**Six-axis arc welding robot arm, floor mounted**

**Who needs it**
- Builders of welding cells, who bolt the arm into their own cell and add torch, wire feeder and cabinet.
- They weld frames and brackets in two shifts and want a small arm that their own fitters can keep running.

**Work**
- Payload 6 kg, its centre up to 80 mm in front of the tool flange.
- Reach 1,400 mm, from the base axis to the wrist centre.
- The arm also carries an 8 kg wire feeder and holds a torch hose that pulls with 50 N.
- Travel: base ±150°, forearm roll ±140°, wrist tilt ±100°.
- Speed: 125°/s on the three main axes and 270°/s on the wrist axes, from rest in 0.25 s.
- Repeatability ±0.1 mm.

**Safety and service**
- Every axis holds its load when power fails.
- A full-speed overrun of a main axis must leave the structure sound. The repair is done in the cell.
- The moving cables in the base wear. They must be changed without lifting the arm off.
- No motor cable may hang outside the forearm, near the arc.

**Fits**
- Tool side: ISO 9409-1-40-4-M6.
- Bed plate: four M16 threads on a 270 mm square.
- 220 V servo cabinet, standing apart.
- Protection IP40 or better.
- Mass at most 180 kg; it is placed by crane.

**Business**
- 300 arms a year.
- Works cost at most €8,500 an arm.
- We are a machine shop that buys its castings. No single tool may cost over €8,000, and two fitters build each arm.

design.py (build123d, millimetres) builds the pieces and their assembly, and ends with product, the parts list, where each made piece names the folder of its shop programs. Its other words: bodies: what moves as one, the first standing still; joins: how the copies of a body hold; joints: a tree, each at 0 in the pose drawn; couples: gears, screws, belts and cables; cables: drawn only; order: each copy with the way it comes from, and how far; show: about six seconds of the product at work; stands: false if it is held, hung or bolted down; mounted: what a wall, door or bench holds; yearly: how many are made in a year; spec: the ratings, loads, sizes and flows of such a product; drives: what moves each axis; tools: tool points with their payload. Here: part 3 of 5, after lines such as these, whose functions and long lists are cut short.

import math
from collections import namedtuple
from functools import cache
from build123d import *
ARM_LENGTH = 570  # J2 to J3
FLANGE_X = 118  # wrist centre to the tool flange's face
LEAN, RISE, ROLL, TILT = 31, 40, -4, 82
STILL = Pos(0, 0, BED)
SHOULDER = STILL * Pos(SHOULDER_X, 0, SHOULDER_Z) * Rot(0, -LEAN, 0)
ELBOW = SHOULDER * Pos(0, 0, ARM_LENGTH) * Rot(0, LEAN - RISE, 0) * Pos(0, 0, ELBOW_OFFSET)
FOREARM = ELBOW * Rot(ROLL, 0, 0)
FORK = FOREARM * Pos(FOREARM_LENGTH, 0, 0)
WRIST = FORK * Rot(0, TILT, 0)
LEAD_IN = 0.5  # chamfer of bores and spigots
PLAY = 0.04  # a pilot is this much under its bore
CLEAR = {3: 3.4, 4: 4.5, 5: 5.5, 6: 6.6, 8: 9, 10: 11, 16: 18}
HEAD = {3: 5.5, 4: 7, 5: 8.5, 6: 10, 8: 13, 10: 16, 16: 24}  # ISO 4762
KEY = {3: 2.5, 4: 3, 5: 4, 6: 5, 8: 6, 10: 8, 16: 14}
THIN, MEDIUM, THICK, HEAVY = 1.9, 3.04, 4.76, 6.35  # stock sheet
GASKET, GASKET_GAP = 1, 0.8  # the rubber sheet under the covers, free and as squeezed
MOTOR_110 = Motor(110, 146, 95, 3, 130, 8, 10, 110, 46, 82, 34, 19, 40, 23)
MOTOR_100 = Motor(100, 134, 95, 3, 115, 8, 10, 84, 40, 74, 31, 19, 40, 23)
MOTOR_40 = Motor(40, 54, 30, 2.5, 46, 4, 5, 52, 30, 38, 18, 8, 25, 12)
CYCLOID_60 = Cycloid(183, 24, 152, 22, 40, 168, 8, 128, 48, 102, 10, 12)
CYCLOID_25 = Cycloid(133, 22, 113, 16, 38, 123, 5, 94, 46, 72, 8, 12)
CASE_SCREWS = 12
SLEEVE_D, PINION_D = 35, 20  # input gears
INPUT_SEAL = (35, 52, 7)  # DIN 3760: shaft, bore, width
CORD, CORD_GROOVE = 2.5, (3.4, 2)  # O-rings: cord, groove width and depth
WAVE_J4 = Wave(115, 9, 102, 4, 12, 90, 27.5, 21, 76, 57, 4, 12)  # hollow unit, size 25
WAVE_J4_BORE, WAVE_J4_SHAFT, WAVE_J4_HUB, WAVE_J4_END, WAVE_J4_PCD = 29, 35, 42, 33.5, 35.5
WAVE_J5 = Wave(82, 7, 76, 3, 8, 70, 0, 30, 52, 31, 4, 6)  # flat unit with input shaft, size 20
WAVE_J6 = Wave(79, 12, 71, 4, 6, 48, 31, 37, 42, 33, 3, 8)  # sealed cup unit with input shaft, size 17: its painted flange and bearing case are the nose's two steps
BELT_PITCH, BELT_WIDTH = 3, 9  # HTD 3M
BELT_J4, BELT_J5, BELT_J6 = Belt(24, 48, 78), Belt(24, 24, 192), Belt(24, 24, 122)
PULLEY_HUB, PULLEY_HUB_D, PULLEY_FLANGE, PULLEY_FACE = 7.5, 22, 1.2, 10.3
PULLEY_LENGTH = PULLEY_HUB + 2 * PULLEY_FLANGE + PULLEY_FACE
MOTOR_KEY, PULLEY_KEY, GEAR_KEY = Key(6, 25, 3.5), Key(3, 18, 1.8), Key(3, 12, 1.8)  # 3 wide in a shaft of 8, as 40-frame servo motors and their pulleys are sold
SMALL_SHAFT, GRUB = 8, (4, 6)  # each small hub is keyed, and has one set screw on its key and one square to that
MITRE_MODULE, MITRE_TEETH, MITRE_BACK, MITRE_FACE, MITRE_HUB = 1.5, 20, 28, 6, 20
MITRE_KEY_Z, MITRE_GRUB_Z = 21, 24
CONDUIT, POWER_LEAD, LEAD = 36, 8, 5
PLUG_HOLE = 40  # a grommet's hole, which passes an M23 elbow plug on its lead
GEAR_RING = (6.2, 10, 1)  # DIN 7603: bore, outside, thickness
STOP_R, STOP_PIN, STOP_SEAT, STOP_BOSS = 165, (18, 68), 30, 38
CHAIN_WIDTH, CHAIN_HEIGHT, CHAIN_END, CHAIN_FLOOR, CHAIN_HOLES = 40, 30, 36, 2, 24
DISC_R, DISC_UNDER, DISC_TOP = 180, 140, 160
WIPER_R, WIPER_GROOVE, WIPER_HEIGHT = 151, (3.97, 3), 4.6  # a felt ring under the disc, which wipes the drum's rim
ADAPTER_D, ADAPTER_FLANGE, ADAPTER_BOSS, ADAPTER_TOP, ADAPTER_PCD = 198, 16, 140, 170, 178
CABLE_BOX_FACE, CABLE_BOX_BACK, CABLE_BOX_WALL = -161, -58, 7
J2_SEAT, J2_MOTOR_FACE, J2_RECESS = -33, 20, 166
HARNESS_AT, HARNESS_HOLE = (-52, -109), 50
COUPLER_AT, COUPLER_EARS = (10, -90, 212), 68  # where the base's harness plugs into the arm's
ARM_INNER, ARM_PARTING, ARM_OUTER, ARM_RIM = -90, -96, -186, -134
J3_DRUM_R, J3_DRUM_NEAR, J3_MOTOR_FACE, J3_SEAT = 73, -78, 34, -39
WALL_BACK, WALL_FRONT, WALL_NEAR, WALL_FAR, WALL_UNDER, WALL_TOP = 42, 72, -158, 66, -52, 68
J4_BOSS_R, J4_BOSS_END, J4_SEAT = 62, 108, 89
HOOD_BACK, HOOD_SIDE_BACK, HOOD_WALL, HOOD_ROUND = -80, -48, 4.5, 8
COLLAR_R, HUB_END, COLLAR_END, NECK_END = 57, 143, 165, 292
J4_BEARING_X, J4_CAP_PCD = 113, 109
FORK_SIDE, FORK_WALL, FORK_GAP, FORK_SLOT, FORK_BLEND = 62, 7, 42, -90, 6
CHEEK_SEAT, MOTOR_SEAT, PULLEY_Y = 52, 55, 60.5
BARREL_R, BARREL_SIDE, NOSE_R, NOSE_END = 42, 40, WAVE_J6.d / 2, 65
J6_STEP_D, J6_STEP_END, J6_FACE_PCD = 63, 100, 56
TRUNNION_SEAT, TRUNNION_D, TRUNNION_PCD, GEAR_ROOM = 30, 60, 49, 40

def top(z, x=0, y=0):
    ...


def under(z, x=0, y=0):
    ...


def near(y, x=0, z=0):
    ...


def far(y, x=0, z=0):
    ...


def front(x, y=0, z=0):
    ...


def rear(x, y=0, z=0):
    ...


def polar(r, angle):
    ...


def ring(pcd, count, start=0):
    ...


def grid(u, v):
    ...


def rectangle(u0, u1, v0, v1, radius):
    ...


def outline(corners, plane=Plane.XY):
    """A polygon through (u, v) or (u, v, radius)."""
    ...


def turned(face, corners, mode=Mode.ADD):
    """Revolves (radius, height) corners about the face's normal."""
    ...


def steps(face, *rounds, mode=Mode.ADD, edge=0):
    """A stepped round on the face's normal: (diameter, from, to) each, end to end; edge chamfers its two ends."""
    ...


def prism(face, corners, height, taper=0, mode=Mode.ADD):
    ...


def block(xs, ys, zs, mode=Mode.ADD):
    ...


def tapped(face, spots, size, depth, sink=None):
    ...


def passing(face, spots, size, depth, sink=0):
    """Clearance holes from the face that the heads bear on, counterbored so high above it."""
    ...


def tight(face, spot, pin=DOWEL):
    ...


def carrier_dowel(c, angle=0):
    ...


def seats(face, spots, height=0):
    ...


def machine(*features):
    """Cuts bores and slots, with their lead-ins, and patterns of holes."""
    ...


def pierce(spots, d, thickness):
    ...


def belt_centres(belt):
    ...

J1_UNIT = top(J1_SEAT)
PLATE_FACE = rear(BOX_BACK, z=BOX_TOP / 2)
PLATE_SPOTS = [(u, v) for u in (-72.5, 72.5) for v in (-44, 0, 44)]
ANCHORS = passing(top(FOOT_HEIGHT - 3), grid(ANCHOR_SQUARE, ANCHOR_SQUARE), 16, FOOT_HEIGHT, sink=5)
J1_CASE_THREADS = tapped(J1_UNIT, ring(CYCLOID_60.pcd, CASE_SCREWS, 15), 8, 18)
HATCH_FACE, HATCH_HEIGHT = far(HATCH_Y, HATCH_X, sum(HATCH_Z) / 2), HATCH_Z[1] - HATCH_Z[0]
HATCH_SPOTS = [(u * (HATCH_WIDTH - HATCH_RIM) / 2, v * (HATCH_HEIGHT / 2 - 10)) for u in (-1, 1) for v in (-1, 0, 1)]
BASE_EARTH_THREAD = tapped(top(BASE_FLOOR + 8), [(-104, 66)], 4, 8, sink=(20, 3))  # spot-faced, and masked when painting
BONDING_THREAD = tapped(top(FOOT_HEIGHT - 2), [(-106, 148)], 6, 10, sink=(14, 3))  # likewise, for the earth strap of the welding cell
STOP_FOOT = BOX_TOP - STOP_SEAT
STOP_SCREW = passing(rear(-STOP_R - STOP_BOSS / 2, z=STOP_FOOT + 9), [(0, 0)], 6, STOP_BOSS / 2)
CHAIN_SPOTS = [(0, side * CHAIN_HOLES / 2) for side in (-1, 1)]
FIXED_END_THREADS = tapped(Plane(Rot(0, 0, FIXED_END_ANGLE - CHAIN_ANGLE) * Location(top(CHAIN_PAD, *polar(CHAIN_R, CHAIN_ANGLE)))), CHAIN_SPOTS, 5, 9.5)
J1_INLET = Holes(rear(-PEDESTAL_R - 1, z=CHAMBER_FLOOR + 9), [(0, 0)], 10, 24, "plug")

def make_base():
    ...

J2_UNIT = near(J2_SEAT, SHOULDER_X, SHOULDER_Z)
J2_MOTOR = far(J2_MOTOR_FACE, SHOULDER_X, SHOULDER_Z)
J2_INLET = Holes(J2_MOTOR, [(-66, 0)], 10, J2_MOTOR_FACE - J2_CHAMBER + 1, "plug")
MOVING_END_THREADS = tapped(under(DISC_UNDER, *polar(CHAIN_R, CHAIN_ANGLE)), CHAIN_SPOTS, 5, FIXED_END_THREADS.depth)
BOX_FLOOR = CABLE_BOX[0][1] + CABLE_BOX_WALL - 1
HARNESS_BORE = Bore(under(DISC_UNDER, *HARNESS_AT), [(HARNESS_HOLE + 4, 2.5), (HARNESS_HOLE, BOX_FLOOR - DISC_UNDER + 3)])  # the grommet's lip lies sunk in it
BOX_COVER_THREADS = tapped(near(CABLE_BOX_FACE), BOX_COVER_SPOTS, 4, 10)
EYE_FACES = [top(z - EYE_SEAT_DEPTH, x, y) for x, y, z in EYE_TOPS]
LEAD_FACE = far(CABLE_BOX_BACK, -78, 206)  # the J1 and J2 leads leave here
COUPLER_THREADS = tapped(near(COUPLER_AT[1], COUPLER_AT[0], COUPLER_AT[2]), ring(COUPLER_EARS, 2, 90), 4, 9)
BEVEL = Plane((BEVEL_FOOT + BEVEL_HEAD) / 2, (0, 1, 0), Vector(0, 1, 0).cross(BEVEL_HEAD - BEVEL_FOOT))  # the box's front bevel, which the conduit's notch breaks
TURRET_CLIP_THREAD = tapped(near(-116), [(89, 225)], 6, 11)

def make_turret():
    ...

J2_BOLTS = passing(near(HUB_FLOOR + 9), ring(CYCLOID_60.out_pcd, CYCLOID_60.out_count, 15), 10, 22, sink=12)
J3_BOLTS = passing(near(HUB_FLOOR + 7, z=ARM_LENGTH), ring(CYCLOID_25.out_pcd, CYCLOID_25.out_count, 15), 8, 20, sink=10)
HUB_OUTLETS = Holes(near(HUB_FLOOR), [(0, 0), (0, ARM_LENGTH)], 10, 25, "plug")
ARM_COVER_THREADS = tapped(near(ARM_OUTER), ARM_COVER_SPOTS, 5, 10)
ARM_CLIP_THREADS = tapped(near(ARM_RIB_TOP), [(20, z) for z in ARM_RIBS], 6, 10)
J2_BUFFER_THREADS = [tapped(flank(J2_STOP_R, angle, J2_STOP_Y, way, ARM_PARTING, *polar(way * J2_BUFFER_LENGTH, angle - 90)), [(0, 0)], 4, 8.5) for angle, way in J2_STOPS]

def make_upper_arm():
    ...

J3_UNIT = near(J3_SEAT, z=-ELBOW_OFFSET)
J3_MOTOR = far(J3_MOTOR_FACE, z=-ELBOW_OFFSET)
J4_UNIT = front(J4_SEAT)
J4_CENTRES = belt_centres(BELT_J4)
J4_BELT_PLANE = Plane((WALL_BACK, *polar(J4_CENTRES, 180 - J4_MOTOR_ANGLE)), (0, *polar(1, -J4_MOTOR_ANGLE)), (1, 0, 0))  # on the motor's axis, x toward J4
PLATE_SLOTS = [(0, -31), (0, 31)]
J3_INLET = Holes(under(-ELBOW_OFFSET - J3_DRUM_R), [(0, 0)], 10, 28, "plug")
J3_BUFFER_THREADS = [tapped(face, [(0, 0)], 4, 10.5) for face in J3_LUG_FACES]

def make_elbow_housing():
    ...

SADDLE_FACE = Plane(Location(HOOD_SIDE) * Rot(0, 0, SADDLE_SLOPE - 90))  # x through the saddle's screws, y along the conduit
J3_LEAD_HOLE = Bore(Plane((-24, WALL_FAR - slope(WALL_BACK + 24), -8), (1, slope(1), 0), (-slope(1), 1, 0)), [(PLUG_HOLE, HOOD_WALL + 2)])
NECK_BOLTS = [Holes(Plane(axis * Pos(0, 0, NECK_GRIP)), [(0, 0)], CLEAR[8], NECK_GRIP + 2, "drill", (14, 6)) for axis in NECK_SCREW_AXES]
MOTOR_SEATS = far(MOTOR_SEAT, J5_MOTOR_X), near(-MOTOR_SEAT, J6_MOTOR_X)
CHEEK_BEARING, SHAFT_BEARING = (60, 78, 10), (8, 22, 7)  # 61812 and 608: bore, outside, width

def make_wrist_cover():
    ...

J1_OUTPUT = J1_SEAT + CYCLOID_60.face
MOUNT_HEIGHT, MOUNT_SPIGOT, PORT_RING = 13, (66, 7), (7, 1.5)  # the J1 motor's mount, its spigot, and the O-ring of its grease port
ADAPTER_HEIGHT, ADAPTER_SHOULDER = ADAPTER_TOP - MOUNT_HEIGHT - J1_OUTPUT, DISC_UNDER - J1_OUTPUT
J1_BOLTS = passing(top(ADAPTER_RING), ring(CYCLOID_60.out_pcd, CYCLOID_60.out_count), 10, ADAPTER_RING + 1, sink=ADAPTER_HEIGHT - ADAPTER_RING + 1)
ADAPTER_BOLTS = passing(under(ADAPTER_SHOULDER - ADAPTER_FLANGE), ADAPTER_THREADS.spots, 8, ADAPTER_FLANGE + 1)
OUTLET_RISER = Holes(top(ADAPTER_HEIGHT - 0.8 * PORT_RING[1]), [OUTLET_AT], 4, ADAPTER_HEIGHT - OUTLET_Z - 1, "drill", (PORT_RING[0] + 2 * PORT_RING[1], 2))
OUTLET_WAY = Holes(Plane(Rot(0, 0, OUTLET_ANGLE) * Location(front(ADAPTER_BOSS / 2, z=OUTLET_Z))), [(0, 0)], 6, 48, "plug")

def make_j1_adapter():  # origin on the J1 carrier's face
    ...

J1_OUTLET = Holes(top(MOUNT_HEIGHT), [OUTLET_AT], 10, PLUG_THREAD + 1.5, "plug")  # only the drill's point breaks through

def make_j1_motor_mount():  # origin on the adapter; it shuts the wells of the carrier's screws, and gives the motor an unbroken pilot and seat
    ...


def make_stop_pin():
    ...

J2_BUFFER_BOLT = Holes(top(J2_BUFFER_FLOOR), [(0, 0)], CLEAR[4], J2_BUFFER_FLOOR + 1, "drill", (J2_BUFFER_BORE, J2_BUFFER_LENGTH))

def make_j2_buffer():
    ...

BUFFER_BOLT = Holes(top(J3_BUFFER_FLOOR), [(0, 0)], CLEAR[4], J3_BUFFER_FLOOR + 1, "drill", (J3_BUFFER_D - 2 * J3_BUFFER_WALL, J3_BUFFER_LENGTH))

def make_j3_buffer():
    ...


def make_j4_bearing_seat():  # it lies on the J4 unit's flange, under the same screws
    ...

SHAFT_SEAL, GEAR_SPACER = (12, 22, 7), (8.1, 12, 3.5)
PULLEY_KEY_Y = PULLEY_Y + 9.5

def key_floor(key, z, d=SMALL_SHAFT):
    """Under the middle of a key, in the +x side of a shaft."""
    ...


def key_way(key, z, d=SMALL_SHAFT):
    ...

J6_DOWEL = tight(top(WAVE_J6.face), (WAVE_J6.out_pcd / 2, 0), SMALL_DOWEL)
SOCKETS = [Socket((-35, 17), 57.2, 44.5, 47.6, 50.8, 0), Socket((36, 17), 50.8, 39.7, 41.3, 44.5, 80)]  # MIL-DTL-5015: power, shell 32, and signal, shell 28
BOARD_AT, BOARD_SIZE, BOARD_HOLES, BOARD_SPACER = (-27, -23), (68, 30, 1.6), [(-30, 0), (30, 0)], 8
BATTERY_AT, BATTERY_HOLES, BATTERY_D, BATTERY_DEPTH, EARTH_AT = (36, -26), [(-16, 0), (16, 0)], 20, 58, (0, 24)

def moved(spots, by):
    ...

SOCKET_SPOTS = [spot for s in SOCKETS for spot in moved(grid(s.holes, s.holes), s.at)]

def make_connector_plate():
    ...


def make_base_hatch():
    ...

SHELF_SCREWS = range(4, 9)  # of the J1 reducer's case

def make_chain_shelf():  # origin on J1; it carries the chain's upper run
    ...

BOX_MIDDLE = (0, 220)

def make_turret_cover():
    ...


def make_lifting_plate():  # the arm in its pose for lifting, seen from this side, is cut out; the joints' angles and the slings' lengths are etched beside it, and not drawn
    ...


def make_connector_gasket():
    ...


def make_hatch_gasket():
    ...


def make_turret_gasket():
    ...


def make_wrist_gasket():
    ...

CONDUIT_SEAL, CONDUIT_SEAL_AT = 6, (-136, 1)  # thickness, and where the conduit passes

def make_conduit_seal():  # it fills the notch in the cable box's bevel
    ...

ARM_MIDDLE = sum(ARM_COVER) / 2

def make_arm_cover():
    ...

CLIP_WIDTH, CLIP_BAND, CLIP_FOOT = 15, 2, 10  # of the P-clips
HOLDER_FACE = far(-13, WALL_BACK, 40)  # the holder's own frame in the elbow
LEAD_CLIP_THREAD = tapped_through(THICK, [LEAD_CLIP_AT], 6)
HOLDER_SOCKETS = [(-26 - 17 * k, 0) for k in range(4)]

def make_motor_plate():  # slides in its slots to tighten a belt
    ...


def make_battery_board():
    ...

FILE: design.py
# ================================================================ bought parts
@cache
def screw(size, length, button=False):
    """ISO 4762, or ISO 7380 with a button head."""
    r, high = (0.95 * size, 0.55 * size) if button else (HEAD[size] / 2, size)
    tip = min(0.12 * size, 0.6)
    crown = [(r, 0.15 * high), (0.85 * r, 0.45 * high), (0.45 * r, high)] if button else [(r, 0.9 * high), (0.88 * r, high)]
    with BuildPart() as bolt:
        turned(Plane.XY, [(0, -length), (size / 2 - tip, -length), (size / 2, tip - length), (size / 2, 0), (r, 0), *crown, (0, high)])
        with BuildSketch(top(high)):
            RegularPolygon((KEY[size] - button) / 2, 6, major_radius=False)
        extrude(amount=-0.55 * high, mode=Mode.SUBTRACT)
    return bolt.part


@cache
def set_screw(size, length, key):
    """Headless, down from its top face: set screws and grease plugs."""
    with BuildPart() as grub:
        steps(Plane.XY, (size, -length, 0), edge=0.3)
        with BuildSketch():
            RegularPolygon(key / 2, 6, major_radius=False)
        extrude(amount=-length / 2, mode=Mode.SUBTRACT)
    return grub.part


@cache
def tube(bore, d, length):
    with BuildPart() as part:
        turned(Plane.XY, [(bore / 2, 0), (d / 2, 0), (d / 2, length), (bore / 2, length)])
    return part.part


@cache
def bearing_ring(bearing, outer):
    bore, d, wide = bearing
    race = 12.5 if bearing == SHAFT_BEARING else bore + 0.35 * (d - bore)
    edge, back = (d / 2, race / 2 + RUN) if outer else (bore / 2, race / 2)
    corner = edge + math.copysign(0.3, back - edge)
    half, rise = 0.2 * wide + RUN * outer, 0.12 * (d - bore)
    balls = [(back + r, wide / 2 + z) for r, z in ((0, half), (rise, half), (rise, -half), (0, -half))] if bearing != SHAFT_BEARING else []
    with BuildPart() as part:
        turned(Plane.XY, [(back, 0), (corner, 0), (edge, 0.3), (edge, wide - 0.3), (corner, wide), (back, wide), *balls])
    return part.part


@cache
def circlip(bore, d, thick):
    with BuildPart() as clip:
        add(tube(bore, d, thick))
        block((0, d), (-0.08 * d, 0.08 * d), (0, thick), Mode.SUBTRACT)
    return clip.part


@cache
def lip_seal(seal):
    shaft_d, d, wide = seal
    r, lip = d / 2, shaft_d / 2
    with BuildPart() as part:
        turned(Plane.XY, [(lip + 1.5, 0), (r - 0.5, 0), (r, 0.5), (r, wide - 0.5), (r - 0.5, wide), (r - 1.6, wide), (r - 1.6, 1.6), (lip + 2.8, 1.6), (lip + 2.8, wide - 1), (lip + 1, wide - 1), (lip, wide - 2), (lip, wide - 2.6)])
    return part.part


@cache
def o_ring(bore, cord=CORD):
    with BuildPart() as part:
        Torus((bore + cord) / 2, cord / 2)
    return part.part


@cache
def dowel(d, length):
    with BuildPart() as pin:
        steps(Plane.XY, (d, 0, length), edge=min(0.1 * d, 0.6))
    return pin.part


def make_chain_end():  # a channel along x, to which the chain clips and the leads are tied
    half, high = CHAIN_WIDTH / 2, CHAIN_FLOOR + CHAIN_HEIGHT
    side = [(half, 0, 1), (half, high), (half - 2.5, high), (half - 2.5, CHAIN_FLOOR)]
    with BuildPart() as end:
        prism(front(-CHAIN_END / 2), side + [(-u, *rest) for u, *rest in side[::-1]], CHAIN_END)
        pierce(CHAIN_SPOTS, CLEAR[5], CHAIN_FLOOR)
    return end.part


def make_eye_bolt():  # DIN 580 M10
    with BuildPart() as eye:
        turned(Plane.XY, [(0, -17), (4.3, -17), (5, -16.3), (5, 0), (12.5, 0), (12.5, 2.5), (7.5, 8), (0, 8)])
        with Locations(near(0, z=22.5)):
            Torus(17.5, 5)
    return eye.part


@cache
def p_clip(d):
    """Its screw on z, its loop toward -x, the cable along y."""
    r = d / 2 + CLIP_BAND
    with BuildPart() as clip:
        half = CLIP_WIDTH / 2
        prism(Plane.XY, [(-d / 2 - CLIP_FOOT, -half), (half, -half, half - 0.5), (half, half, half - 0.5), (-d / 2 - CLIP_FOOT, half)], CLIP_BAND - 0.2)
        loop = near(0, -d / 2 - CLIP_FOOT, r + 0.1)
        steps(loop, (2 * r, -CLIP_WIDTH / 2, CLIP_WIDTH / 2))
        steps(loop, (d, -CLIP_WIDTH, CLIP_WIDTH), mode=Mode.SUBTRACT)
        pierce([(0, 0)], CLEAR[6], CLIP_BAND)
    return clip.part


TURRET_WAYS = [(5.5, -5.5, POWER_LEAD), (-5.5, -5.5, LEAD), (5.5, 5.5, POWER_LEAD), (-5.5, 5.5, LEAD)]
ELBOW_WAYS = [(5.5, 8, POWER_LEAD), (-5.5, 8, LEAD)]
LEAD_SIZES = [POWER_LEAD if k in (0, 2, 4) else LEAD for k in range(12)]  # power and encoder of J1, then of J2, and so on


def bundle(inner, outer):
    """The three thick leads on one circle, and the nine thin ones round them."""
    return [spot for pair in zip(ring(inner, 3, 120), ring(outer, 9, 140)) for spot in pair] + ring(outer, 9, 140)[3:]


HARNESS_WAYS = [(*spot, d) for spot, d in zip(bundle(11, 28), LEAD_SIZES)]


def grommet(hole, wall, *ways):
    """z = 0 under its flange; each way is (u, v, diameter). In a thick wall it is a sleeve behind its ways."""
    r = hole / 2
    with BuildPart() as part:
        turned(Plane.XY, [(0, 2), (r + 2, 2), (r + 2, 0), (r, 0), (r, -wall), (r + 1.5, -wall), (r + 1.5, -wall - 1.5), (0, -wall - 1.5)])
        if wall > 10:
            steps(Plane.XY, (hole - 6, -wall - 2, -5), mode=Mode.SUBTRACT)
        for u, v, d in ways:
            steps(top(0, u, v), (d, -wall - 2, 3), mode=Mode.SUBTRACT)
    return part.part


COUPLER_PLUG, COUPLER_BAYS, COUPLER_HALF, COUPLER_GRIP = (22, 40), (-13, 13), 12, 14  # a plug's height and width, which pass the harness's hole; the bays; half the frame's length; how far a plug stands out
COUPLER_MIDDLE, COUPLER_EAR, COUPLER_BARB = COUPLER_PLUG[1] / 2 + 3, 4, 0.6


def make_harness_socket():  # a frame with two keyed bays, which open toward -x
    (high, wide), half = COUPLER_PLUG, COUPLER_BAYS[1] + COUPLER_PLUG[0] / 2 + 3
    with BuildPart() as frame:
        prism(front(-COUPLER_HALF), rectangle(-half, half, 0, 2 * COUPLER_MIDDLE - 1, 1), 2 * COUPLER_HALF)
        prism(Plane.XY, rectangle(-7, 7, -COUPLER_EARS / 2 - 6, COUPLER_EARS / 2 + 6, 5), COUPLER_EAR)
        for v in COUPLER_BAYS:
            prism(rear(0, v, COUPLER_MIDDLE), rectangle(-high / 2, high / 2, -wide / 2, wide / 2, 3), COUPLER_HALF, mode=Mode.SUBTRACT)
            block((-8, -3), (v - 4, v + 4), (COUPLER_MIDDLE, 2 * COUPLER_MIDDLE), Mode.SUBTRACT)
        pierce(COUPLER_THREADS.spots, CLEAR[4], COUPLER_EAR)
    return frame.part


@cache
def harness_plug():
    """About the floor of its bay, with the barb of its latch."""
    high, wide = COUPLER_PLUG
    with BuildPart() as plug:
        prism(rear(0), rectangle(-high / 2, high / 2, -wide / 2, wide / 2, 3), COUPLER_HALF + COUPLER_GRIP)
        chamfer(plug.faces().sort_by(Axis.X)[-1].edges(), LEAD_IN)
        prism(near(3.5), [(-8, wide / 2), (-4, wide / 2), (-8, wide / 2 + COUPLER_BARB)], 7)
    return plug.part


def flange_socket(s):
    with BuildPart() as socket:
        prism(Plane.XY, rectangle(-s.flange / 2, s.flange / 2, -s.flange / 2, s.flange / 2, 4), 3)
        steps(Plane.XY, (s.barrel, -20, 0), (s.shell, 0, 22), edge=1)
        steps(Plane.XY, (s.shell - 7, 6, 23), mode=Mode.SUBTRACT)
        prism(top(6).rotated((0, 0, s.key)), rectangle(-1.5, 1.5, s.shell / 2 - 5, s.shell / 2 - 2, 0.3), 15)
        pierce(grid(s.holes, s.holes), CLEAR[3], 3)
    return socket.part


def make_battery():  # one ER14505 cell in a panel holder whose cap opens from outside, with a coin
    with BuildPart() as pack:
        steps(Plane.XY, (BATTERY_D, -BATTERY_DEPTH, 0), (BATTERY_D + 3, 0, 9), edge=1)
        prism(Plane.XY, rectangle(-21, 21, -6, 6, 5), 2)
        block((-1, 1), (-8, 8), (7, 9), Mode.SUBTRACT)
        pierce(BATTERY_HOLES, CLEAR[3], 2)
    return pack.part


def make_board_spacer():
    with BuildPart() as spacer:
        with BuildSketch():
            RegularPolygon(2.75, 6, major_radius=False)
        extrude(amount=BOARD_SPACER)
        steps(Plane.XY, (3, -5, 0))
        steps(Plane.XY, (3, 2, BOARD_SPACER), mode=Mode.SUBTRACT)
    return spacer.part


LEAD_THREAD, LEAD_SOCKET_BACK, LEAD_NUT, LEAD_PLUG = (12, 17), 20, 3, (9, 40)  # M12x1 and its length; the plug from, to


def make_lead_socket():  # z = 0 on its flange
    with BuildPart() as socket:
        steps(Plane.XY, (9, -LEAD_SOCKET_BACK, -14), (12, -14, -3), (14.5, -3, 0), (LEAD_THREAD[0], 0, LEAD_THREAD[1]), edge=0.5)
    return socket.part


def make_lead_nut():
    with BuildPart() as nut:
        with BuildSketch():
            RegularPolygon(7, 6, major_radius=False, rotation=30)
        extrude(amount=LEAD_NUT)
        pierce([(0, 0)], LEAD_THREAD[0], LEAD_NUT)
    return nut.part


def make_lead_plug():  # in its socket's frame
    with BuildPart() as plug:
        start, end = LEAD_PLUG
        steps(Plane.XY, (14.5, start, start + 12), (12, start + 12, end - 6), (9, end - 6, end), edge=0.5)
        steps(Plane.XY, (LEAD_THREAD[0], start, LEAD_THREAD[1] + 0.5), mode=Mode.SUBTRACT)
    return plug.part


EARTH_LUG, LOCK_WASHER, BONDING_WASHER = (4.3, 8, 0.8), (4.3, 8, 0.5), (6.4, 11, 0.7)  # bore, outside, thickness


def make_earth_lug():
    with BuildPart() as lug:
        add(tube(*EARTH_LUG))
        block((-2, 2), (-10, -3), (0, EARTH_LUG[2]))
        steps(near(0, z=2.2), (4, 9, 16))
    return lug.part


# ---------------------------------------------------------------- servo motors: z = 0 on the flange, the shaft along +z, sockets toward -x
RUN = 0.03  # play a side in a unit's own bearings


def motor_marks(m):
    """Where stator, brake and encoder end."""
    return -m.flange - m.stator, -m.flange - m.stator - m.brake, -m.flange - m.stator - m.brake - m.cap


def motor_sockets(m):
    stator, brake, end = motor_marks(m)
    return rear(-m.frame / 2, z=stator - m.brake * 0.45), rear(-m.cap_d / 2, z=(brake + end) / 2)


def motor_section(m, z0, z1, less=0):
    half, cut = m.frame / 2 - less, m.frame - m.corner / math.sqrt(2) - less
    with BuildPart() as section:
        prism(top(z0), [(half, cut - half), (half, half - cut), (half - cut, half), (cut - half, half), (-half, half - cut), (-half, cut - half), (cut - half, -half), (half - cut, -half)], z1 - z0)
    return section.part


def screw_ways(m, z0, z1):
    for angle in (45, 135, 225, 315):
        face, r = Plane(Rot(0, 0, angle) * Pos(m.pcd / 2, 0, z0)), HEAD[m.screw] / 2 + 0.06 * m.screw + 0.4
        prism(face, [(-r, -r, 0.95 * r), (m.frame, -3 * r), (m.frame, 3 * r), (-r, r, 0.95 * r)], z1 - z0, mode=Mode.SUBTRACT)


def motor_socket(m, face):
    steps(face, (m.socket + 2, -4, 0.1 * m.socket), (m.socket, 0.1 * m.socket, 0.55 * m.socket))

@cache
def motor_stator(m):
    back = motor_marks(m)[0]
    with BuildPart() as stator:
        add(motor_section(m, back, 0))
        screw_ways(m, back, -m.flange)
        for angle in (0, 90, 180, 270):  # grooves of the extruded case
            for side in (-1, 1):
                prism(Plane(Rot(0, 0, angle) * Pos(m.frame / 2, side * m.frame / 8, back + 6)), rectangle(-0.02 * m.frame, 4, -0.04 * m.frame, 0.04 * m.frame, 0.3), m.stator - 12, mode=Mode.SUBTRACT)
        steps(Plane.XY, (m.pilot - PLAY, -1, m.spigot), edge=LEAD_IN)
        machine(passing(top(0), ring(m.pcd, 4, 45), m.screw, m.flange))
        steps(Plane.XY, (m.shaft + 2 * RUN, back - 1, back + 6), (0.52 * m.frame, back + 6, -m.flange - 4), (m.shaft + 2 * RUN, -m.flange - 4, m.spigot + 1), mode=Mode.SUBTRACT)
    return stator.part


@cache
def motor_brake(m):
    front_z, back, _ = motor_marks(m)
    with BuildPart() as brake:
        add(motor_section(m, back, front_z))
        screw_ways(m, back, front_z)
        motor_socket(m, motor_sockets(m)[0])
        for spot in ring(m.cap_d + 12, 4, 45) if m is not MOTOR_40 else ():  # heads of the case's tie screws
            add(Location(under(back, *spot)) * screw(5, 8))
        steps(Plane.XY, (m.shaft + 2, back - 1, front_z - 9), (0.6 * m.frame + 2, front_z - 9, front_z + 1), mode=Mode.SUBTRACT)
    return brake.part


@cache
def motor_encoder(m):
    _, front_z, back = motor_marks(m)
    with BuildPart() as encoder:
        turned(Plane.XY, [(0, back), (m.cap_d / 2, back, 0.08 * m.cap_d), (m.cap_d / 2, front_z), (0, front_z)])
        motor_socket(m, motor_sockets(m)[1])
        steps(Plane.XY, (0.7 * m.cap_d, back + 4, front_z + 1), mode=Mode.SUBTRACT)
    return encoder.part


def motor_key(m):
    """Its key, where the middle of that lies, and its shaft."""
    return (PULLEY_KEY, PULLEY_KEY_Y - MOTOR_SEAT, m.shaft) if m is MOTOR_40 else (MOTOR_KEY, m.reach - MOTOR_KEY.long / 2 - 3, m.shaft)


@cache
def motor_rotor(m):
    """Keyed shaft with magnet drum, brake disc and encoder disc; the large ones are tapped."""
    stator, brake, end = motor_marks(m)
    with BuildPart() as rotor:
        steps(Plane.XY, (m.shaft, brake - 7, m.reach), edge=LEAD_IN)
        for d, a, b in ((0.52 * m.frame - 1, stator + 6.1, -m.flange - 4.1), (0.6 * m.frame, stator - 7, stator - 3), (0.55 * m.cap_d, brake - 6, brake - 4)):
            steps(Plane.XY, (d, a, b))
        key_way(*motor_key(m))
        if m is not MOTOR_40:
            steps(Plane.XY, (6, m.reach - 16, m.reach), mode=Mode.SUBTRACT)
    return rotor.part


@cache
def parallel_key(key):
    with BuildPart() as part:
        with BuildSketch():
            SlotOverall(key.long, key.wide, rotation=90)
        extrude(amount=key.wide)
    return part.part


@cache
def motor_plug(size):
    """Keyed elbow plug whose ring screws onto a socket; the lead leaves along +y."""
    with BuildPart() as plug:
        turned(Plane.XY, [(size / 2, 0.1 * size), (0.64 * size, 0.1 * size), (0.64 * size, 0.7 * size), (0.52 * size, 0.7 * size), (0.52 * size, 1.8 * size, 0.3 * size), (0, 1.8 * size), (0, 0.6 * size), (size / 2, 0.6 * size)])
        steps(far(0, z=1.25 * size), (0.9 * size, 0, 1.5 * size), edge=0.08 * size)
    return plug.part


# ---------------------------------------------------------------- cycloidal reducers: z = 0 on the case's seat, the output toward +z
def case_groove(c):
    return c.pilot - 2 * CORD_GROOVE[1], -c.below / 2


def carrier_groove(c):
    return c.out_pcd - 2 * c.out_screw - 2 * CORD - 1, c.face - CORD_GROOVE[1] + CORD / 2


@cache
def cycloid_case(c):
    d, z = case_groove(c)
    with BuildPart() as case:
        steps(Plane.XY, (c.pilot - PLAY, -c.below, 0), (c.d, 0, c.flange), (c.pilot - 1, c.flange, c.above), edge=1)
        turned(Plane.XY, [(d / 2, z - CORD_GROOVE[0] / 2), (c.d, z - CORD_GROOVE[0] / 2), (c.d, z + CORD_GROOVE[0] / 2), (d / 2, z + CORD_GROOVE[0] / 2)], Mode.SUBTRACT)
        steps(Plane.XY, (c.carrier + 2 * RUN, -c.below, 0), (c.carrier + 9, 0, c.flange), (c.carrier + 2 * RUN, c.flange, c.above), mode=Mode.SUBTRACT)
        pierce(ring(c.pcd, CASE_SCREWS, 15), CLEAR[c.screw], c.flange)
    return case.part


def carrier_threads(c):
    return tapped(top(c.face), ring(c.out_pcd, c.out_count, 15), c.out_screw, 18)


def carrier_pin(c):
    return tight(top(c.face), carrier_dowel(c))


@cache
def cycloid_carrier(c):
    r, deep = (carrier_groove(c)[0] + CORD) / 2, c.face - CORD_GROOVE[1]
    with BuildPart() as carrier:
        steps(Plane.XY, (c.carrier - PLAY, 1 - c.below, 0.1), (c.carrier + 8, 0.1, c.flange - 0.1), (c.carrier - PLAY, c.flange - 0.1, c.face), edge=LEAD_IN)
        steps(Plane.XY, (SLEEVE_D + 3, -c.below, c.face - 18), (PINION_D + 1, c.face - 18, c.face - 6), (SLEEVE_D + 3, c.face - 6, c.face), mode=Mode.SUBTRACT)
        turned(Plane.XY, [(r - CORD_GROOVE[0] / 2, deep), (r + CORD_GROOVE[0] / 2, deep), (r + CORD_GROOVE[0] / 2, c.face), (r - CORD_GROOVE[0] / 2, c.face)], Mode.SUBTRACT)
        machine(carrier_threads(c), carrier_pin(c))
    return carrier.part


J1_GEAR = ADAPTER_HEIGHT + MOUNT_HEIGHT + 18  # from the motor's flange to the input gear's end
J2_GEAR = J2_MOTOR_FACE - J2_SEAT + CYCLOID_60.face - 6
J3_GEAR = J3_MOTOR_FACE - J3_SEAT + CYCLOID_25.face - 6


def input_gear(m, length):
    """Sleeve, shank and pinion, from the motor's flange."""
    with BuildPart() as gear:
        steps(Plane.XY, (SLEEVE_D, m.spigot + 1, m.reach + 5), (PINION_D - 4, m.reach + 5, length - 12), (PINION_D, length - 12, length), edge=LEAD_IN)
        steps(Plane.XY, (m.shaft + 0.02, 0, m.reach), (CLEAR[6], m.reach, length), mode=Mode.SUBTRACT)
        block((0, m.shaft / 2 + 2.8), (-MOTOR_KEY.wide / 2 - 0.01, MOTOR_KEY.wide / 2 + 0.01), (0, m.reach), Mode.SUBTRACT)
    return gear.part


# ---------------------------------------------------------------- strain-wave reducers: the output toward +z
def wave_threads(w, start):
    return tapped(top(w.face), ring(w.out_pcd, w.out_count, start), w.out_screw, 7.5)


def wave_case(w, rounds, start, shaft_d):
    with BuildPart() as case:
        steps(Plane.XY, *rounds, edge=LEAD_IN)
        steps(Plane.XY, (shaft_d + 2 * RUN, rounds[0][1], w.face - 14), (w.out_d + 3.1, w.face - 14, w.face - 9), (w.out_d + 2 * RUN, w.face - 9, w.face), mode=Mode.SUBTRACT)
        pierce(ring(w.pcd, w.count, start), CLEAR[w.screw], w.flange)
    return case.part


def wave_output(w, start, bore, recess=None):
    with BuildPart() as output:
        steps(Plane.XY, (w.out_d + 3, w.face - 13.9, w.face - 9.1), (w.out_d - PLAY, w.face - 9.1, w.face), edge=LEAD_IN)
        steps(Plane.XY, (bore + 1, w.face - 15, w.face if w is WAVE_J4 else w.face - 7), mode=Mode.SUBTRACT)
        if recess:
            steps(top(w.face), (recess[0], -recess[1], 0), mode=Mode.SUBTRACT)
            machine(J6_DOWEL)
        machine(wave_threads(w, start))
    return output.part


def wave_input(w, end, key, key_z, shoulder=0):
    with BuildPart() as pin:
        steps(Plane.XY, (SMALL_SHAFT, end, w.face - 8), edge=LEAD_IN)
        if shoulder:
            steps(Plane.XY, (GEAR_SPACER[1], shoulder, -w.below - 0.5))
        key_way(key, key_z)
    return pin.part


J4_CASE = [(WAVE_J4.body - PLAY, -WAVE_J4.below, 0), (WAVE_J4.d, 0, WAVE_J4.flange), (WAVE_J4.body, WAVE_J4.flange, WAVE_J4.face - 4)]
J5_CASE = [(WAVE_J5.d, 0, WAVE_J5.flange), (WAVE_J5.body - PLAY, WAVE_J5.flange, WAVE_J5.face - 4)]
J6_CASE = [(WAVE_J6.body - PLAY, -WAVE_J6.below, 0), (WAVE_J6.d, 0, WAVE_J6.flange), (J6_STEP_D, WAVE_J6.flange, J6_STEP_END - NOSE_END)]
J4_INPUT_THREADS = tapped(under(-WAVE_J4_END), ring(WAVE_J4_PCD, 6), 3, 4.5)


def make_j6_case():
    with BuildPart() as case:
        add(wave_case(WAVE_J6, J6_CASE, 0, SMALL_SHAFT))
        add([seat * screw(3, 6, True) for seat in seats(top(J6_STEP_END - NOSE_END), ring(J6_FACE_PCD, WAVE_J6.count, 30))])
    return case.part


def make_j4_input():
    with BuildPart() as hollow:
        steps(Plane.XY, (WAVE_J4_HUB - PLAY, -WAVE_J4_END, -WAVE_J4.below - 0.4), (WAVE_J4_SHAFT, -WAVE_J4.below - 0.4, WAVE_J4.face - 1), edge=0.3)
        steps(Plane.XY, (WAVE_J4_BORE, -WAVE_J4_END, WAVE_J4.face), mode=Mode.SUBTRACT)
        for u, v in J4_INPUT_THREADS.spots:
            steps(under(-WAVE_J4_END, u, -v), (3, -J4_INPUT_THREADS.depth, 0), mode=Mode.SUBTRACT)
    return hollow.part


# ---------------------------------------------------------------- belts, pulleys and mitre gears
BELT_BACK, BELT_LAND, BELT_TOOTH = 0.8, 0.38, [(0.95, 0), (0.5, 1.05)]  # half a tooth: along the belt, below the land


def pitch_r(teeth):
    return teeth * BELT_PITCH / (2 * math.pi)


def belt_point(belt, s, h):
    """s along the loop from the top of the driver, h outside the pitch line; the driven pulley lies along +x."""
    r1, r2, centres = pitch_r(belt.driver), pitch_r(belt.driven), belt_centres(belt)
    a = math.asin((r1 - r2) / centres)
    run, wrap = centres * math.cos(a), r2 * (math.pi - 2 * a)
    if s < run:
        return (r1 + h) * math.sin(a) + s * math.cos(a), (r1 + h) * math.cos(a) - s * math.sin(a)
    if s < run + wrap:
        t = math.pi / 2 - a - (s - run) / r2
        return centres + (r2 + h) * math.cos(t), (r2 + h) * math.sin(t)
    s -= run + wrap
    if s < run:
        return centres + (r2 + h) * math.sin(a) - s * math.cos(a), -(r2 + h) * math.cos(a) - s * math.sin(a)
    t = a - math.pi / 2 - (s - run) / r1
    return (r1 + h) * math.cos(t), (r1 + h) * math.sin(t)


def pulley_turns(belt):
    """How far driver and driven pulley are turned so that their grooves take the belt's teeth."""
    r1, r2, centres = pitch_r(belt.driver), pitch_r(belt.driven), belt_centres(belt)
    a = math.asin((r1 - r2) / centres)
    return math.degrees(math.pi / 2 - a + BELT_PITCH / 2 / r1), math.degrees(math.pi / 2 - a - (BELT_PITCH / 2 - centres * math.cos(a)) / r2) % (360 / belt.driven)


def timing_belt(belt):
    tooth = [(-u, h) for u, h in BELT_TOOTH] + BELT_TOOTH[::-1]
    inside = [belt_point(belt, (k + 0.5) * BELT_PITCH + u, -BELT_LAND - h) for k in range(belt.teeth) for u, h in tooth]
    centres, r1, r2 = belt_centres(belt), pitch_r(belt.driver) + BELT_BACK, pitch_r(belt.driven) + BELT_BACK
    a = math.asin((r1 - r2) / centres)
    p, q = (r1 * math.sin(a), r1 * math.cos(a)), (centres + r2 * math.sin(a), r2 * math.cos(a))
    with BuildPart() as loop:
        with BuildLine(top(-BELT_WIDTH / 2)) as back:
            Line(p, q)
            ThreePointArc(q, (centres + r2, 0), (q[0], -q[1]))
            Line((q[0], -q[1]), (p[0], -p[1]))
            ThreePointArc((p[0], -p[1]), (-r1, 0), p)
        extrude(Face(back.wire(), [Wire.make_polygon([(x, y, -BELT_WIDTH / 2) for x, y in inside])]), BELT_WIDTH, dir=(0, 0, 1))
    return loop.part


def pulley_rim(teeth, z):
    """Two flanges from z up, and the teeth between them."""
    r = pitch_r(teeth) - BELT_LAND - 0.04
    groove = [(r, -1.1), (r - 1.25, -0.62), (r - 1.25, 0.62), (r, 1.1)]
    prism(top(z + PULLEY_FLANGE), [polar(h, 360 * k / teeth + math.degrees(u / pitch_r(teeth))) for k in range(teeth) for h, u in groove], PULLEY_FACE)
    for start in (z, z + PULLEY_FLANGE + PULLEY_FACE):
        steps(Plane.XY, (round(2 * r + 4), start, start + PULLEY_FLANGE))


KEY_TOP = SMALL_SHAFT / 2 - PULLEY_KEY.deep + PULLEY_KEY.wide
GRUB_TIPS = [(0, KEY_TOP), (90, SMALL_SHAFT / 2)]  # angle and radius


def grub_faces(z):
    return [Plane(Rot(0, 0, angle) * Location(front(r, z=z))) for angle, r in GRUB_TIPS]


def keyed_bore(length, grub_z):
    """Bore, keyway toward +x, and the threads of two set screws."""
    steps(Plane.XY, (SMALL_SHAFT + 0.02, 0, length), mode=Mode.SUBTRACT)
    block((0, KEY_TOP + 0.2), (-PULLEY_KEY.wide / 2 - 0.01, PULLEY_KEY.wide / 2 + 0.01), (0, length), Mode.SUBTRACT)
    for face in grub_faces(grub_z):
        steps(face, (GRUB[0], -2, 10), mode=Mode.SUBTRACT)


@cache
def pulley(teeth):
    with BuildPart() as wheel:
        steps(Plane.XY, (PULLEY_HUB_D, 0, PULLEY_HUB))
        pulley_rim(teeth, PULLEY_HUB)
        keyed_bore(PULLEY_LENGTH, PULLEY_HUB / 2)
    return wheel.part


RIM = PULLEY_LENGTH - PULLEY_HUB


def make_j4_pulley():
    """Bored for the hollow input shaft."""
    with BuildPart() as wheel:
        pulley_rim(BELT_J4.driven, 0)
        steps(Plane.XY, (WAVE_J4_HUB + 5, RIM, RIM + 2.5))
        steps(Plane.XY, (WAVE_J4_BORE, 0, RIM), (WAVE_J4_HUB, RIM, RIM + 3), mode=Mode.SUBTRACT)
        pierce(J4_INPUT_THREADS.spots, CLEAR[3], RIM)
    return wheel.part


@cache
def mitre_gear():
    """The cone's apex at the origin, a tooth and the keyway toward +x."""
    r = MITRE_MODULE * MITRE_TEETH / 2
    cone, virtual, angle = r * math.sqrt(2), r * math.sqrt(2), math.radians(20)
    involute = lambda a: math.tan(a) - a
    flank = []
    for h in (-1.4, -0.9, -0.4, 0, 0.35, 0.7, 1):
        radius = virtual + h * MITRE_MODULE
        half = (math.pi * MITRE_MODULE / 4 - 0.11) / virtual + involute(angle) - involute(math.acos(min(1, virtual * math.cos(angle) / radius)))
        flank.append((radius * math.cos(half) - virtual, radius * math.sin(half)))
    section, toe = [(u, -v) for u, v in flank] + flank[::-1], 1 - MITRE_FACE / cone
    root = (r - 1.25 * MITRE_MODULE / math.sqrt(2), r + 1.25 * MITRE_MODULE / math.sqrt(2))
    with BuildPart() as tooth:
        loft([outline([(u * k, v * k) for u, v in section], Plane((r * k, 0, r * k), (1, 0, -1), (1, 0, 1))) for k in (toe, 1)], ruled=True)
    with BuildPart() as gear:
        turned(Plane.XY, [(0, root[1] * toe), (root[0] * toe, root[1] * toe), root, (MITRE_HUB / 2, sum(root) - MITRE_HUB / 2), (MITRE_HUB / 2, MITRE_BACK), (0, MITRE_BACK)])
        with PolarLocations(0, MITRE_TEETH):
            add(tooth.part)
        keyed_bore(MITRE_BACK, MITRE_GRUB_Z)
    return gear.part


# ================================================================ where the pieces lie
def on(frame, face):
    return frame * Location(face)


def screwed(frame, holes, height=0):
    return [frame * place for place in seats(holes.face, holes.spots, height)]


def pinned(frame, holes):
    """A dowel, on the floor of its tight hole."""
    return screwed(frame, holes, -holes.depth)[0]


def spun(angle):
    return Rot(0, 0, angle)


FLIP = Rot(180, 0, 0)
ON_GASKET, IN_JOINT = Pos(0, 0, GASKET_GAP), Pos(0, 0, (GASKET_GAP - GASKET) / 2)
PLATE, HATCH = (on(STILL, face) * ON_GASKET for face in (PLATE_FACE, HATCH_FACE))
PLATE_INSIDE = PLATE * Rot(0, 180, 0)
ADAPTER = on(STILL, top(J1_OUTPUT))
MOUNT = ADAPTER * Pos(0, 0, ADAPTER_HEIGHT)
CASES = [on(STILL, J1_UNIT), on(STILL, J2_UNIT), on(ELBOW, J3_UNIT)]
CARRIERS = [CASES[0] * spun(15), on(SHOULDER, near(J2_SEAT)), on(SHOULDER, near(J3_SEAT, z=ARM_LENGTH))]
BIG_MOTORS = [MOTOR_100, MOTOR_110, MOTOR_100]
M1, M2, M3 = on(STILL, under(ADAPTER_TOP)), on(STILL, J2_MOTOR) * FLIP * spun(90), on(ELBOW, J3_MOTOR) * FLIP
J4_CAP, HUB, NECK = on(ELBOW, front(J4_BEARING_X)), on(FOREARM, front(J4_BEARING_X)), on(FOREARM, front(HUB_END))
J4_PLATE = on(ELBOW, J4_BELT_PLANE) * Pos(0, 0, -THICK)
J5_PLATE, J6_PLATE = (on(FORK, face) for face in MOTOR_SEATS)
M4, M5, M6 = J4_PLATE, J5_PLATE, J6_PLATE
J4_TURNS, J5_TURNS, J6_TURNS = (pulley_turns(belt) for belt in (BELT_J4, BELT_J5, BELT_J6))
J4_PULLEY_X = J4_SEAT - WAVE_J4_END - RIM
J4_DRIVER_END = J4_PULLEY_X - WALL_BACK + THICK + PULLEY_LENGTH  # its hub points away from the motor
J4_DRIVER = M4 * spun(J4_TURNS[0]) * Pos(0, 0, J4_DRIVER_END) * FLIP
J4_DRIVEN = J4_PLATE * Pos(J4_CENTRES, 0, J4_DRIVER_END - PULLEY_LENGTH) * spun(J4_TURNS[1])
J4_WAVE = on(ELBOW, J4_UNIT)
J5_WAVE = on(FORK, near(CHEEK_SEAT + WAVE_J5.flange))
J6_WAVE = on(WRIST, front(NOSE_END))
PULLEY_LIFT = PULLEY_Y - MOTOR_SEAT
J5_DRIVER, J6_DRIVER = (m * spun(turns[0]) * Pos(0, 0, PULLEY_LIFT) for m, turns in ((M5, J5_TURNS), (M6, J6_TURNS)))
J5_DRIVEN = on(FORK, far(PULLEY_Y)) * spun(J5_TURNS[1])
CROSS = on(FORK, near(0)) * spun(J6_TURNS[1])
J6_DRIVEN = CROSS * Pos(0, 0, PULLEY_Y)
MITRE = on(WRIST, front(0)) * spun(180 + 180 / MITRE_TEETH + (J6_TURNS[1] + TILT) % (360 / MITRE_TEETH))
TRUNNION = on(WRIST, near(-TRUNNION_SEAT))
FLANGE = on(WRIST, front(FLANGE_X))
WRIST_JOINTS = [on(FORK, near(-FORK_SIDE)), on(FORK, far(FORK_SIDE))]
WRIST_COVERS = [p * ON_GASKET for p in WRIST_JOINTS]
SADDLE = on(ELBOW, SADDLE_FACE) * Pos(0, 0, -HOOD_WALL) * FLIP
BRACKET = on(ELBOW, rear(WALL_FRONT, WALL_FAR, WALL_UNDER))
COUPLER = on(STILL, COUPLER_THREADS.face)
COUPLER_PLUGS = [COUPLER * Pos(0, v, COUPLER_MIDDLE) for v in COUPLER_BAYS]
TURRET_CLIP = screwed(STILL, TURRET_CLIP_THREAD)[0] * spun(-40)
ARM_CLIPS = screwed(SHOULDER, ARM_CLIP_THREADS)
CHAIN_ENDS = [on(STILL, holes.face) for holes in (FIXED_END_THREADS, MOVING_END_THREADS)]
J1_CASE_SEATS = [screwed(STILL, J1_CASE_THREADS, CYCLOID_60.flange + THIN * (k in SHELF_SCREWS))[k] for k in range(CASE_SCREWS)]
J2_BUFFERS, J3_BUFFERS = [on(SHOULDER, holes.face) for holes in J2_BUFFER_THREADS], [on(ELBOW, holes.face) for holes in J3_BUFFER_THREADS]
NECK_SEATS = [on(NECK, holes.face) for holes in NECK_BOLTS]
BONDING = screwed(STILL, BONDING_THREAD)[0]
ANCHOR_WASHER, SLOT_WASHER = (17, 30, 3), (5.3, 10, 1)  # bore, outside, length
BATTERY = PLATE * Pos(*BATTERY_AT, HEAVY)
EARTHS = [seat * Pos(0, 0, LOCK_WASHER[2]) for seat in (PLATE * Pos(*EARTH_AT) * Rot(0, 180, 0), screwed(STILL, BASE_EARTH_THREAD)[0] * spun(-70))]  # each lug lies on its toothed washer
TURRET_GROMMET, ELBOW_GROMMET = on(STILL, LEAD_FACE), on(ELBOW, J3_LEAD_HOLE.face)
HARNESS_GROMMET = on(STILL, top(BOX_FLOOR, *HARNESS_AT)) * spun(135)
HOLDER = on(ELBOW, HOLDER_FACE)
LEAD_SOCKETS = seats(HOLDER, HOLDER_SOCKETS)
LEAD_CLIP = screwed(HOLDER, LEAD_CLIP_THREAD)[0] * spun(-90)
PLATE_SEATS = [J4_PLATE * p for p in seats(under(0), PLATE_SLOTS)] + [m * p for m in (J5_PLATE, J6_PLATE) for p in seats(top(THICK), PLATE_SLOTS)]
GEAR_ENDS = [M1 * Pos(0, 0, J1_GEAR), M2 * Pos(0, 0, J2_GEAR), M3 * Pos(0, 0, J3_GEAR)]
ON_RING = Pos(0, 0, GEAR_RING[2])
PLUG_TURNS = [(M1, MOTOR_100, -90), (M2, MOTOR_110, 90), (M3, MOTOR_100, 90), (M4, MOTOR_40, -90), (M5, MOTOR_40, 90), (M6, MOTOR_40, 90)]
PLUGS = [on(place, face) * spun(turn) for place, m, turn in PLUG_TURNS for face in motor_sockets(m)]
WRIST_LEADS = ["J5 power", "J5 encoder", "J6 power", "J6 encoder"]
SMALL_ROTORS = [m * spun(turns[0]) for m, turns in ((M4, J4_TURNS), (M5, J5_TURNS), (M6, J6_TURNS))]
J5_INPUT = J5_DRIVEN * Pos(0, 0, -PULLEY_Y)
HUBS = [(p, PULLEY_HUB / 2) for p in (J5_DRIVER, J5_DRIVEN, J6_DRIVER, J6_DRIVEN, J4_DRIVER)] + [(p, MITRE_GRUB_Z) for p in (CROSS, MITRE)]
GRUBS = [on(p, face.offset(GRUB[1])) for p, z in HUBS for face in grub_faces(z)]
MOTOR_KEY_SEAT, SHAFT_KEY_SEAT = key_floor(*motor_key(MOTOR_40)), key_floor(PULLEY_KEY, PULLEY_KEY_Y)
PULLEY_KEYS = [on(SMALL_ROTORS[1], MOTOR_KEY_SEAT), on(J5_INPUT, SHAFT_KEY_SEAT), on(SMALL_ROTORS[2], MOTOR_KEY_SEAT), on(CROSS, SHAFT_KEY_SEAT), on(SMALL_ROTORS[0], MOTOR_KEY_SEAT)]


def motor_screws(place, m):
    return [place * seat for seat in seats(under(-m.flange), ring(m.pcd, 4, 45))]


def case_screws(place, c):
    return [place * seat for seat in seats(top(c.flange), ring(c.pcd, CASE_SCREWS, 15))]


if __name__ == "__main__":
    plate, cover, spacer, lug = make_motor_plate(), make_wrist_cover(), make_board_spacer(), make_earth_lug()
    lead_socket, lead_nut, lead_plug = make_lead_socket(), make_lead_nut(), make_lead_plug()
    chain_end, eye_bolt, j2_buffer, j3_buffer, wrist_gasket = make_chain_end(), make_eye_bolt(), make_j2_buffer(), make_j3_buffer(), make_wrist_gasket()
    grease_plug, grub = set_screw(10, 8, 5), set_screw(*GRUB, 2)
    assembly = Compound(children=[
        STILL * make_base(),  # Base-1
        *[p * tube(*ANCHOR_WASHER) for p in screwed(STILL, ANCHORS)],  # Anchor washer
        *[p * screw(16, 40) for p in screwed(STILL, ANCHORS, ANCHOR_WASHER[2])],  # Anchor screw
        on(STILL, top(STOP_FOOT, -STOP_R)) * make_stop_pin(),  # Stop pin-1
        screwed(STILL, STOP_SCREW)[0] * screw(6, 20),  # Stop pin screw-1
        CASES[0] * cycloid_case(CYCLOID_60),  # J1 reducer case-1
        CASES[0] * Pos(0, 0, CYCLOID_60.flange) * make_chain_shelf(),  # Chain shelf-1
        *[p * screw(8, 40) for p in J1_CASE_SEATS],  # J1 case screw
        *[p * chain_end for p in CHAIN_ENDS],  # Chain end
        *[p * screw(5, 10, True) for end in CHAIN_ENDS for p in seats(end, CHAIN_SPOTS, CHAIN_FLOOR)],  # Chain end screw
        screwed(STILL, J1_INLET)[0] * grease_plug,  # Grease plug
        on(STILL, HATCH_FACE) * IN_JOINT * make_hatch_gasket(),  # Hatch gasket-1
        HATCH * make_base_hatch(),  # Base hatch-1
        *[p * screw(5, 10, True) for p in seats(HATCH, HATCH_SPOTS, MEDIUM)],  # Hatch screw
        on(STILL, PLATE_FACE) * IN_JOINT * make_connector_gasket(),  # Connector gasket-1
        PLATE * make_connector_plate(),  # Connector plate-1
        *[p * screw(5, 12, True) for p in seats(PLATE, PLATE_SPOTS, HEAVY)],  # Connector plate screw
        PLATE * Pos(*SOCKETS[0].at, HEAVY) * flange_socket(SOCKETS[0]),  # Power socket-1
        PLATE * Pos(*SOCKETS[1].at, HEAVY) * flange_socket(SOCKETS[1]),  # Signal socket-1
        *[p * screw(3, 8) for p in seats(PLATE, SOCKET_SPOTS, HEAVY + 3)],  # Socket screw
        *[p * FLIP * spacer for p in seats(PLATE, moved(BOARD_HOLES, BOARD_AT))],  # Board spacer
        PLATE * Pos(*BOARD_AT, -BOARD_SPACER) * FLIP * make_battery_board(),  # Battery board-1
        *[p * FLIP * screw(3, 6) for p in seats(PLATE, moved(BOARD_HOLES, BOARD_AT), -BOARD_SPACER - BOARD_SIZE[2])],  # Board screw
        BATTERY * make_battery(),  # Battery-1
        *[p * screw(3, 6) for p in seats(BATTERY, BATTERY_HOLES, 2)],  # Battery screw
        *[p * lug for p in EARTHS],  # Earth lug
        *[p * Pos(0, 0, -LOCK_WASHER[2]) * tube(*LOCK_WASHER) for p in EARTHS],  # Lock washer
        *[p * Pos(0, 0, EARTH_LUG[2]) * screw(4, 6) for p in EARTHS],  # Earth screw
        BONDING * tube(*BONDING_WASHER),  # Bonding washer-1
        BONDING * Pos(0, 0, BONDING_WASHER[2]) * screw(6, 8),  # Bonding screw-1

        STILL * make_turret(),  # Turret-1
        CARRIERS[0] * cycloid_carrier(CYCLOID_60),  # J1 reducer carrier-1
        ADAPTER * make_j1_adapter(),  # J1 adapter-1
        MOUNT * make_j1_motor_mount(),  # J1 motor mount-1
        MOUNT * Pos(0, 0, -CORD_GROOVE[1] / 2) * o_ring(MOUNT_SPIGOT[0]),  # Mount O-ring-1
        screwed(ADAPTER, OUTLET_RISER, 0.4 * PORT_RING[1])[0] * o_ring(*PORT_RING),  # Port O-ring-1
        screwed(MOUNT, J1_OUTLET)[0] * grease_plug,  # Grease plug
        screwed(ADAPTER, OUTLET_WAY, -0.5)[0] * set_screw(6, 6, 3),  # Blanking screw-1
        *[p * screw(10, 30) for p in screwed(ADAPTER, J1_BOLTS)],  # J1 carrier screw
        *[p * screw(8, 25) for p in screwed(ADAPTER, ADAPTER_BOLTS)],  # Adapter screw
        on(STILL, under(DISC_UNDER + WIPER_GROOVE[1])) * tube(2 * WIPER_R - WIPER_GROOVE[0], 2 * WIPER_R + WIPER_GROOVE[0], WIPER_HEIGHT),  # J1 wiper-1
        M1 * motor_stator(MOTOR_100),  # J1 motor stator-1
        M1 * motor_brake(MOTOR_100),  # J1 motor brake-1
        M1 * motor_encoder(MOTOR_100),  # J1 motor encoder-1
        M1 * motor_rotor(MOTOR_100),  # J1 motor rotor-1
        M1 * input_gear(MOTOR_100, J1_GEAR),  # J1 input gear-1
        GEAR_ENDS[0] * ON_RING * screw(6, 30),  # J1 gear screw-1
        *[p * screw(8, 35) for p in motor_screws(M1, MOTOR_100)],  # J1 motor screw
        CASES[1] * cycloid_case(CYCLOID_60),  # J2 reducer case-1
        *[p * screw(8, 40) for p in case_screws(CASES[1], CYCLOID_60)],  # J2 case screw
        M2 * motor_stator(MOTOR_110),  # J2 motor stator-1
        M2 * motor_brake(MOTOR_110),  # J2 motor brake-1
        M2 * motor_encoder(MOTOR_110),  # J2 motor encoder-1
        M2 * motor_rotor(MOTOR_110),  # J2 motor rotor-1
        M2 * input_gear(MOTOR_110, J2_GEAR),  # J2 input gear-1
        GEAR_ENDS[1] * ON_RING * screw(6, 65),  # J2 gear screw-1
        *[p * screw(8, 20) for p in motor_screws(M2, MOTOR_110)],  # J2 motor screw

        screwed(STILL, J2_INLET)[0] * grease_plug,  # Grease plug
        on(STILL, near(CABLE_BOX_FACE)) * IN_JOINT * make_turret_gasket(),  # Turret gasket-1
        on(STILL, BEVEL.offset(-CONDUIT_SEAL)) * make_conduit_seal(),  # Conduit seal-1
        on(STILL, near(CABLE_BOX_FACE, *BOX_MIDDLE)) * ON_GASKET * make_turret_cover(),  # Turret cover-1
        *[p * screw(4, 10, True) for p in screwed(STILL, BOX_COVER_THREADS, GASKET_GAP + THIN)],  # Turret cover screw
        on(STILL, near(CABLE_BOX_FACE, *BOX_MIDDLE)) * Pos(0, 0, GASKET_GAP + THIN) * make_lifting_plate(),  # Lifting plate-1
        *[on(STILL, face) * spun(turn) * eye_bolt for face, turn in zip(EYE_FACES, (40, 60, 0))],  # Eye bolt
        TURRET_GROMMET * grommet(PLUG_HOLE, CABLE_BOX_WALL, *TURRET_WAYS),  # Turret grommet-1
        HARNESS_GROMMET * grommet(HARNESS_HOLE, BOX_FLOOR - DISC_UNDER - HARNESS_BORE.rounds[0][1], *HARNESS_WAYS),  # Harness grommet-1
        COUPLER * make_harness_socket(),  # Harness socket-1
        *[p * screw(4, 10) for p in screwed(STILL, COUPLER_THREADS, COUPLER_EAR)],  # Harness socket screw
        COUPLER_PLUGS[0] * harness_plug(),  # Harness power plug-1
        COUPLER_PLUGS[1] * harness_plug(),  # Harness signal plug-1
        *[p * p_clip(CONDUIT) for p in (TURRET_CLIP, *ARM_CLIPS)],  # Conduit clip
        *[p * Pos(0, 0, CLIP_BAND - 0.2) * screw(6, 10) for p in (LEAD_CLIP, TURRET_CLIP, *ARM_CLIPS)],  # Clip screw

        SHOULDER * make_upper_arm(),  # Upper arm-1
        CARRIERS[1] * cycloid_carrier(CYCLOID_60),  # J2 reducer carrier-1
        CARRIERS[2] * cycloid_carrier(CYCLOID_25),  # J3 reducer carrier-1
        *[p * screw(10, 35) for p in screwed(SHOULDER, J2_BOLTS)],  # J2 carrier screw
        *[p * screw(8, 30) for p in screwed(SHOULDER, J3_BOLTS)],  # J3 carrier screw
        *[p * grease_plug for p in screwed(SHOULDER, HUB_OUTLETS)],  # Grease plug
        *[p * j2_buffer for p in J2_BUFFERS],  # J2 buffer
        *[screwed(p, J2_BUFFER_BOLT)[0] * screw(4, 10, True) for p in J2_BUFFERS],  # J2 buffer screw
        on(SHOULDER, near(ARM_OUTER, z=ARM_MIDDLE)) * make_arm_cover(),  # Arm cover-1
        *[p * screw(5, 10, True) for p in screwed(SHOULDER, ARM_COVER_THREADS, THIN)],  # Arm cover screw
        *[p * Pos(0, 0, case_groove(CYCLOID_60)[1]) * o_ring(case_groove(CYCLOID_60)[0]) for p in CASES[:2]],  # Large case O-ring
        *[p * Pos(0, 0, carrier_groove(CYCLOID_60)[1]) * o_ring(carrier_groove(CYCLOID_60)[0]) for p in CARRIERS[:2]],  # Large carrier O-ring
        CASES[2] * Pos(0, 0, case_groove(CYCLOID_25)[1]) * o_ring(case_groove(CYCLOID_25)[0]),  # Small case O-ring-1
        CARRIERS[2] * Pos(0, 0, carrier_groove(CYCLOID_25)[1]) * o_ring(carrier_groove(CYCLOID_25)[0]),  # Small carrier O-ring-1
        *[p * Pos(0, 0, m.spigot + 10 - INPUT_SEAL[2]) * lip_seal(INPUT_SEAL) for p, m in zip((M1, M2, M3), BIG_MOTORS)],  # Input seal
        *[on(p, key_floor(*motor_key(m))) * parallel_key(MOTOR_KEY) for p, m in zip((M1, M2, M3), BIG_MOTORS)],  # Key
        *[p * tube(*GEAR_RING) for p in GEAR_ENDS],  # Sealing ring

        ELBOW * make_elbow_housing(),  # Elbow housing-1
        CASES[2] * cycloid_case(CYCLOID_25),  # J3 reducer case-1
        *[p * screw(5, 35) for p in case_screws(CASES[2], CYCLOID_25)],  # J3 case screw
        M3 * motor_stator(MOTOR_100),  # J3 motor stator-1
        M3 * motor_brake(MOTOR_100),  # J3 motor brake-1
        M3 * motor_encoder(MOTOR_100),  # J3 motor encoder-1
        M3 * motor_rotor(MOTOR_100),  # J3 motor rotor-1
        M3 * input_gear(MOTOR_100, J3_GEAR),  # J3 input gear-1
        GEAR_ENDS[2] * ON_RING * screw(6, 85),  # J3 gear screw-1
        *[p * screw(8, 25) for p in motor_screws(M3, MOTOR_100)],  # J3 motor screw
        screwed(ELBOW, J3_INLET)[0] * grease_plug,  # Grease plug
        *[p * j3_buffer for p in J3_BUFFERS],  # J3 buffer
        *[screwed(p, BUFFER_BOLT)[0] * screw(4, 12, True) for p in J3_BUFFERS],  # J3 buffer screw
        J4_WAVE * wave_case(WAVE_J4, J4_CASE, 0, WAVE_J4_SHAFT),  # J4 reducer case-1
        J4_CAP * make_j4_bearing_seat(),  # J4 bearing seat-1
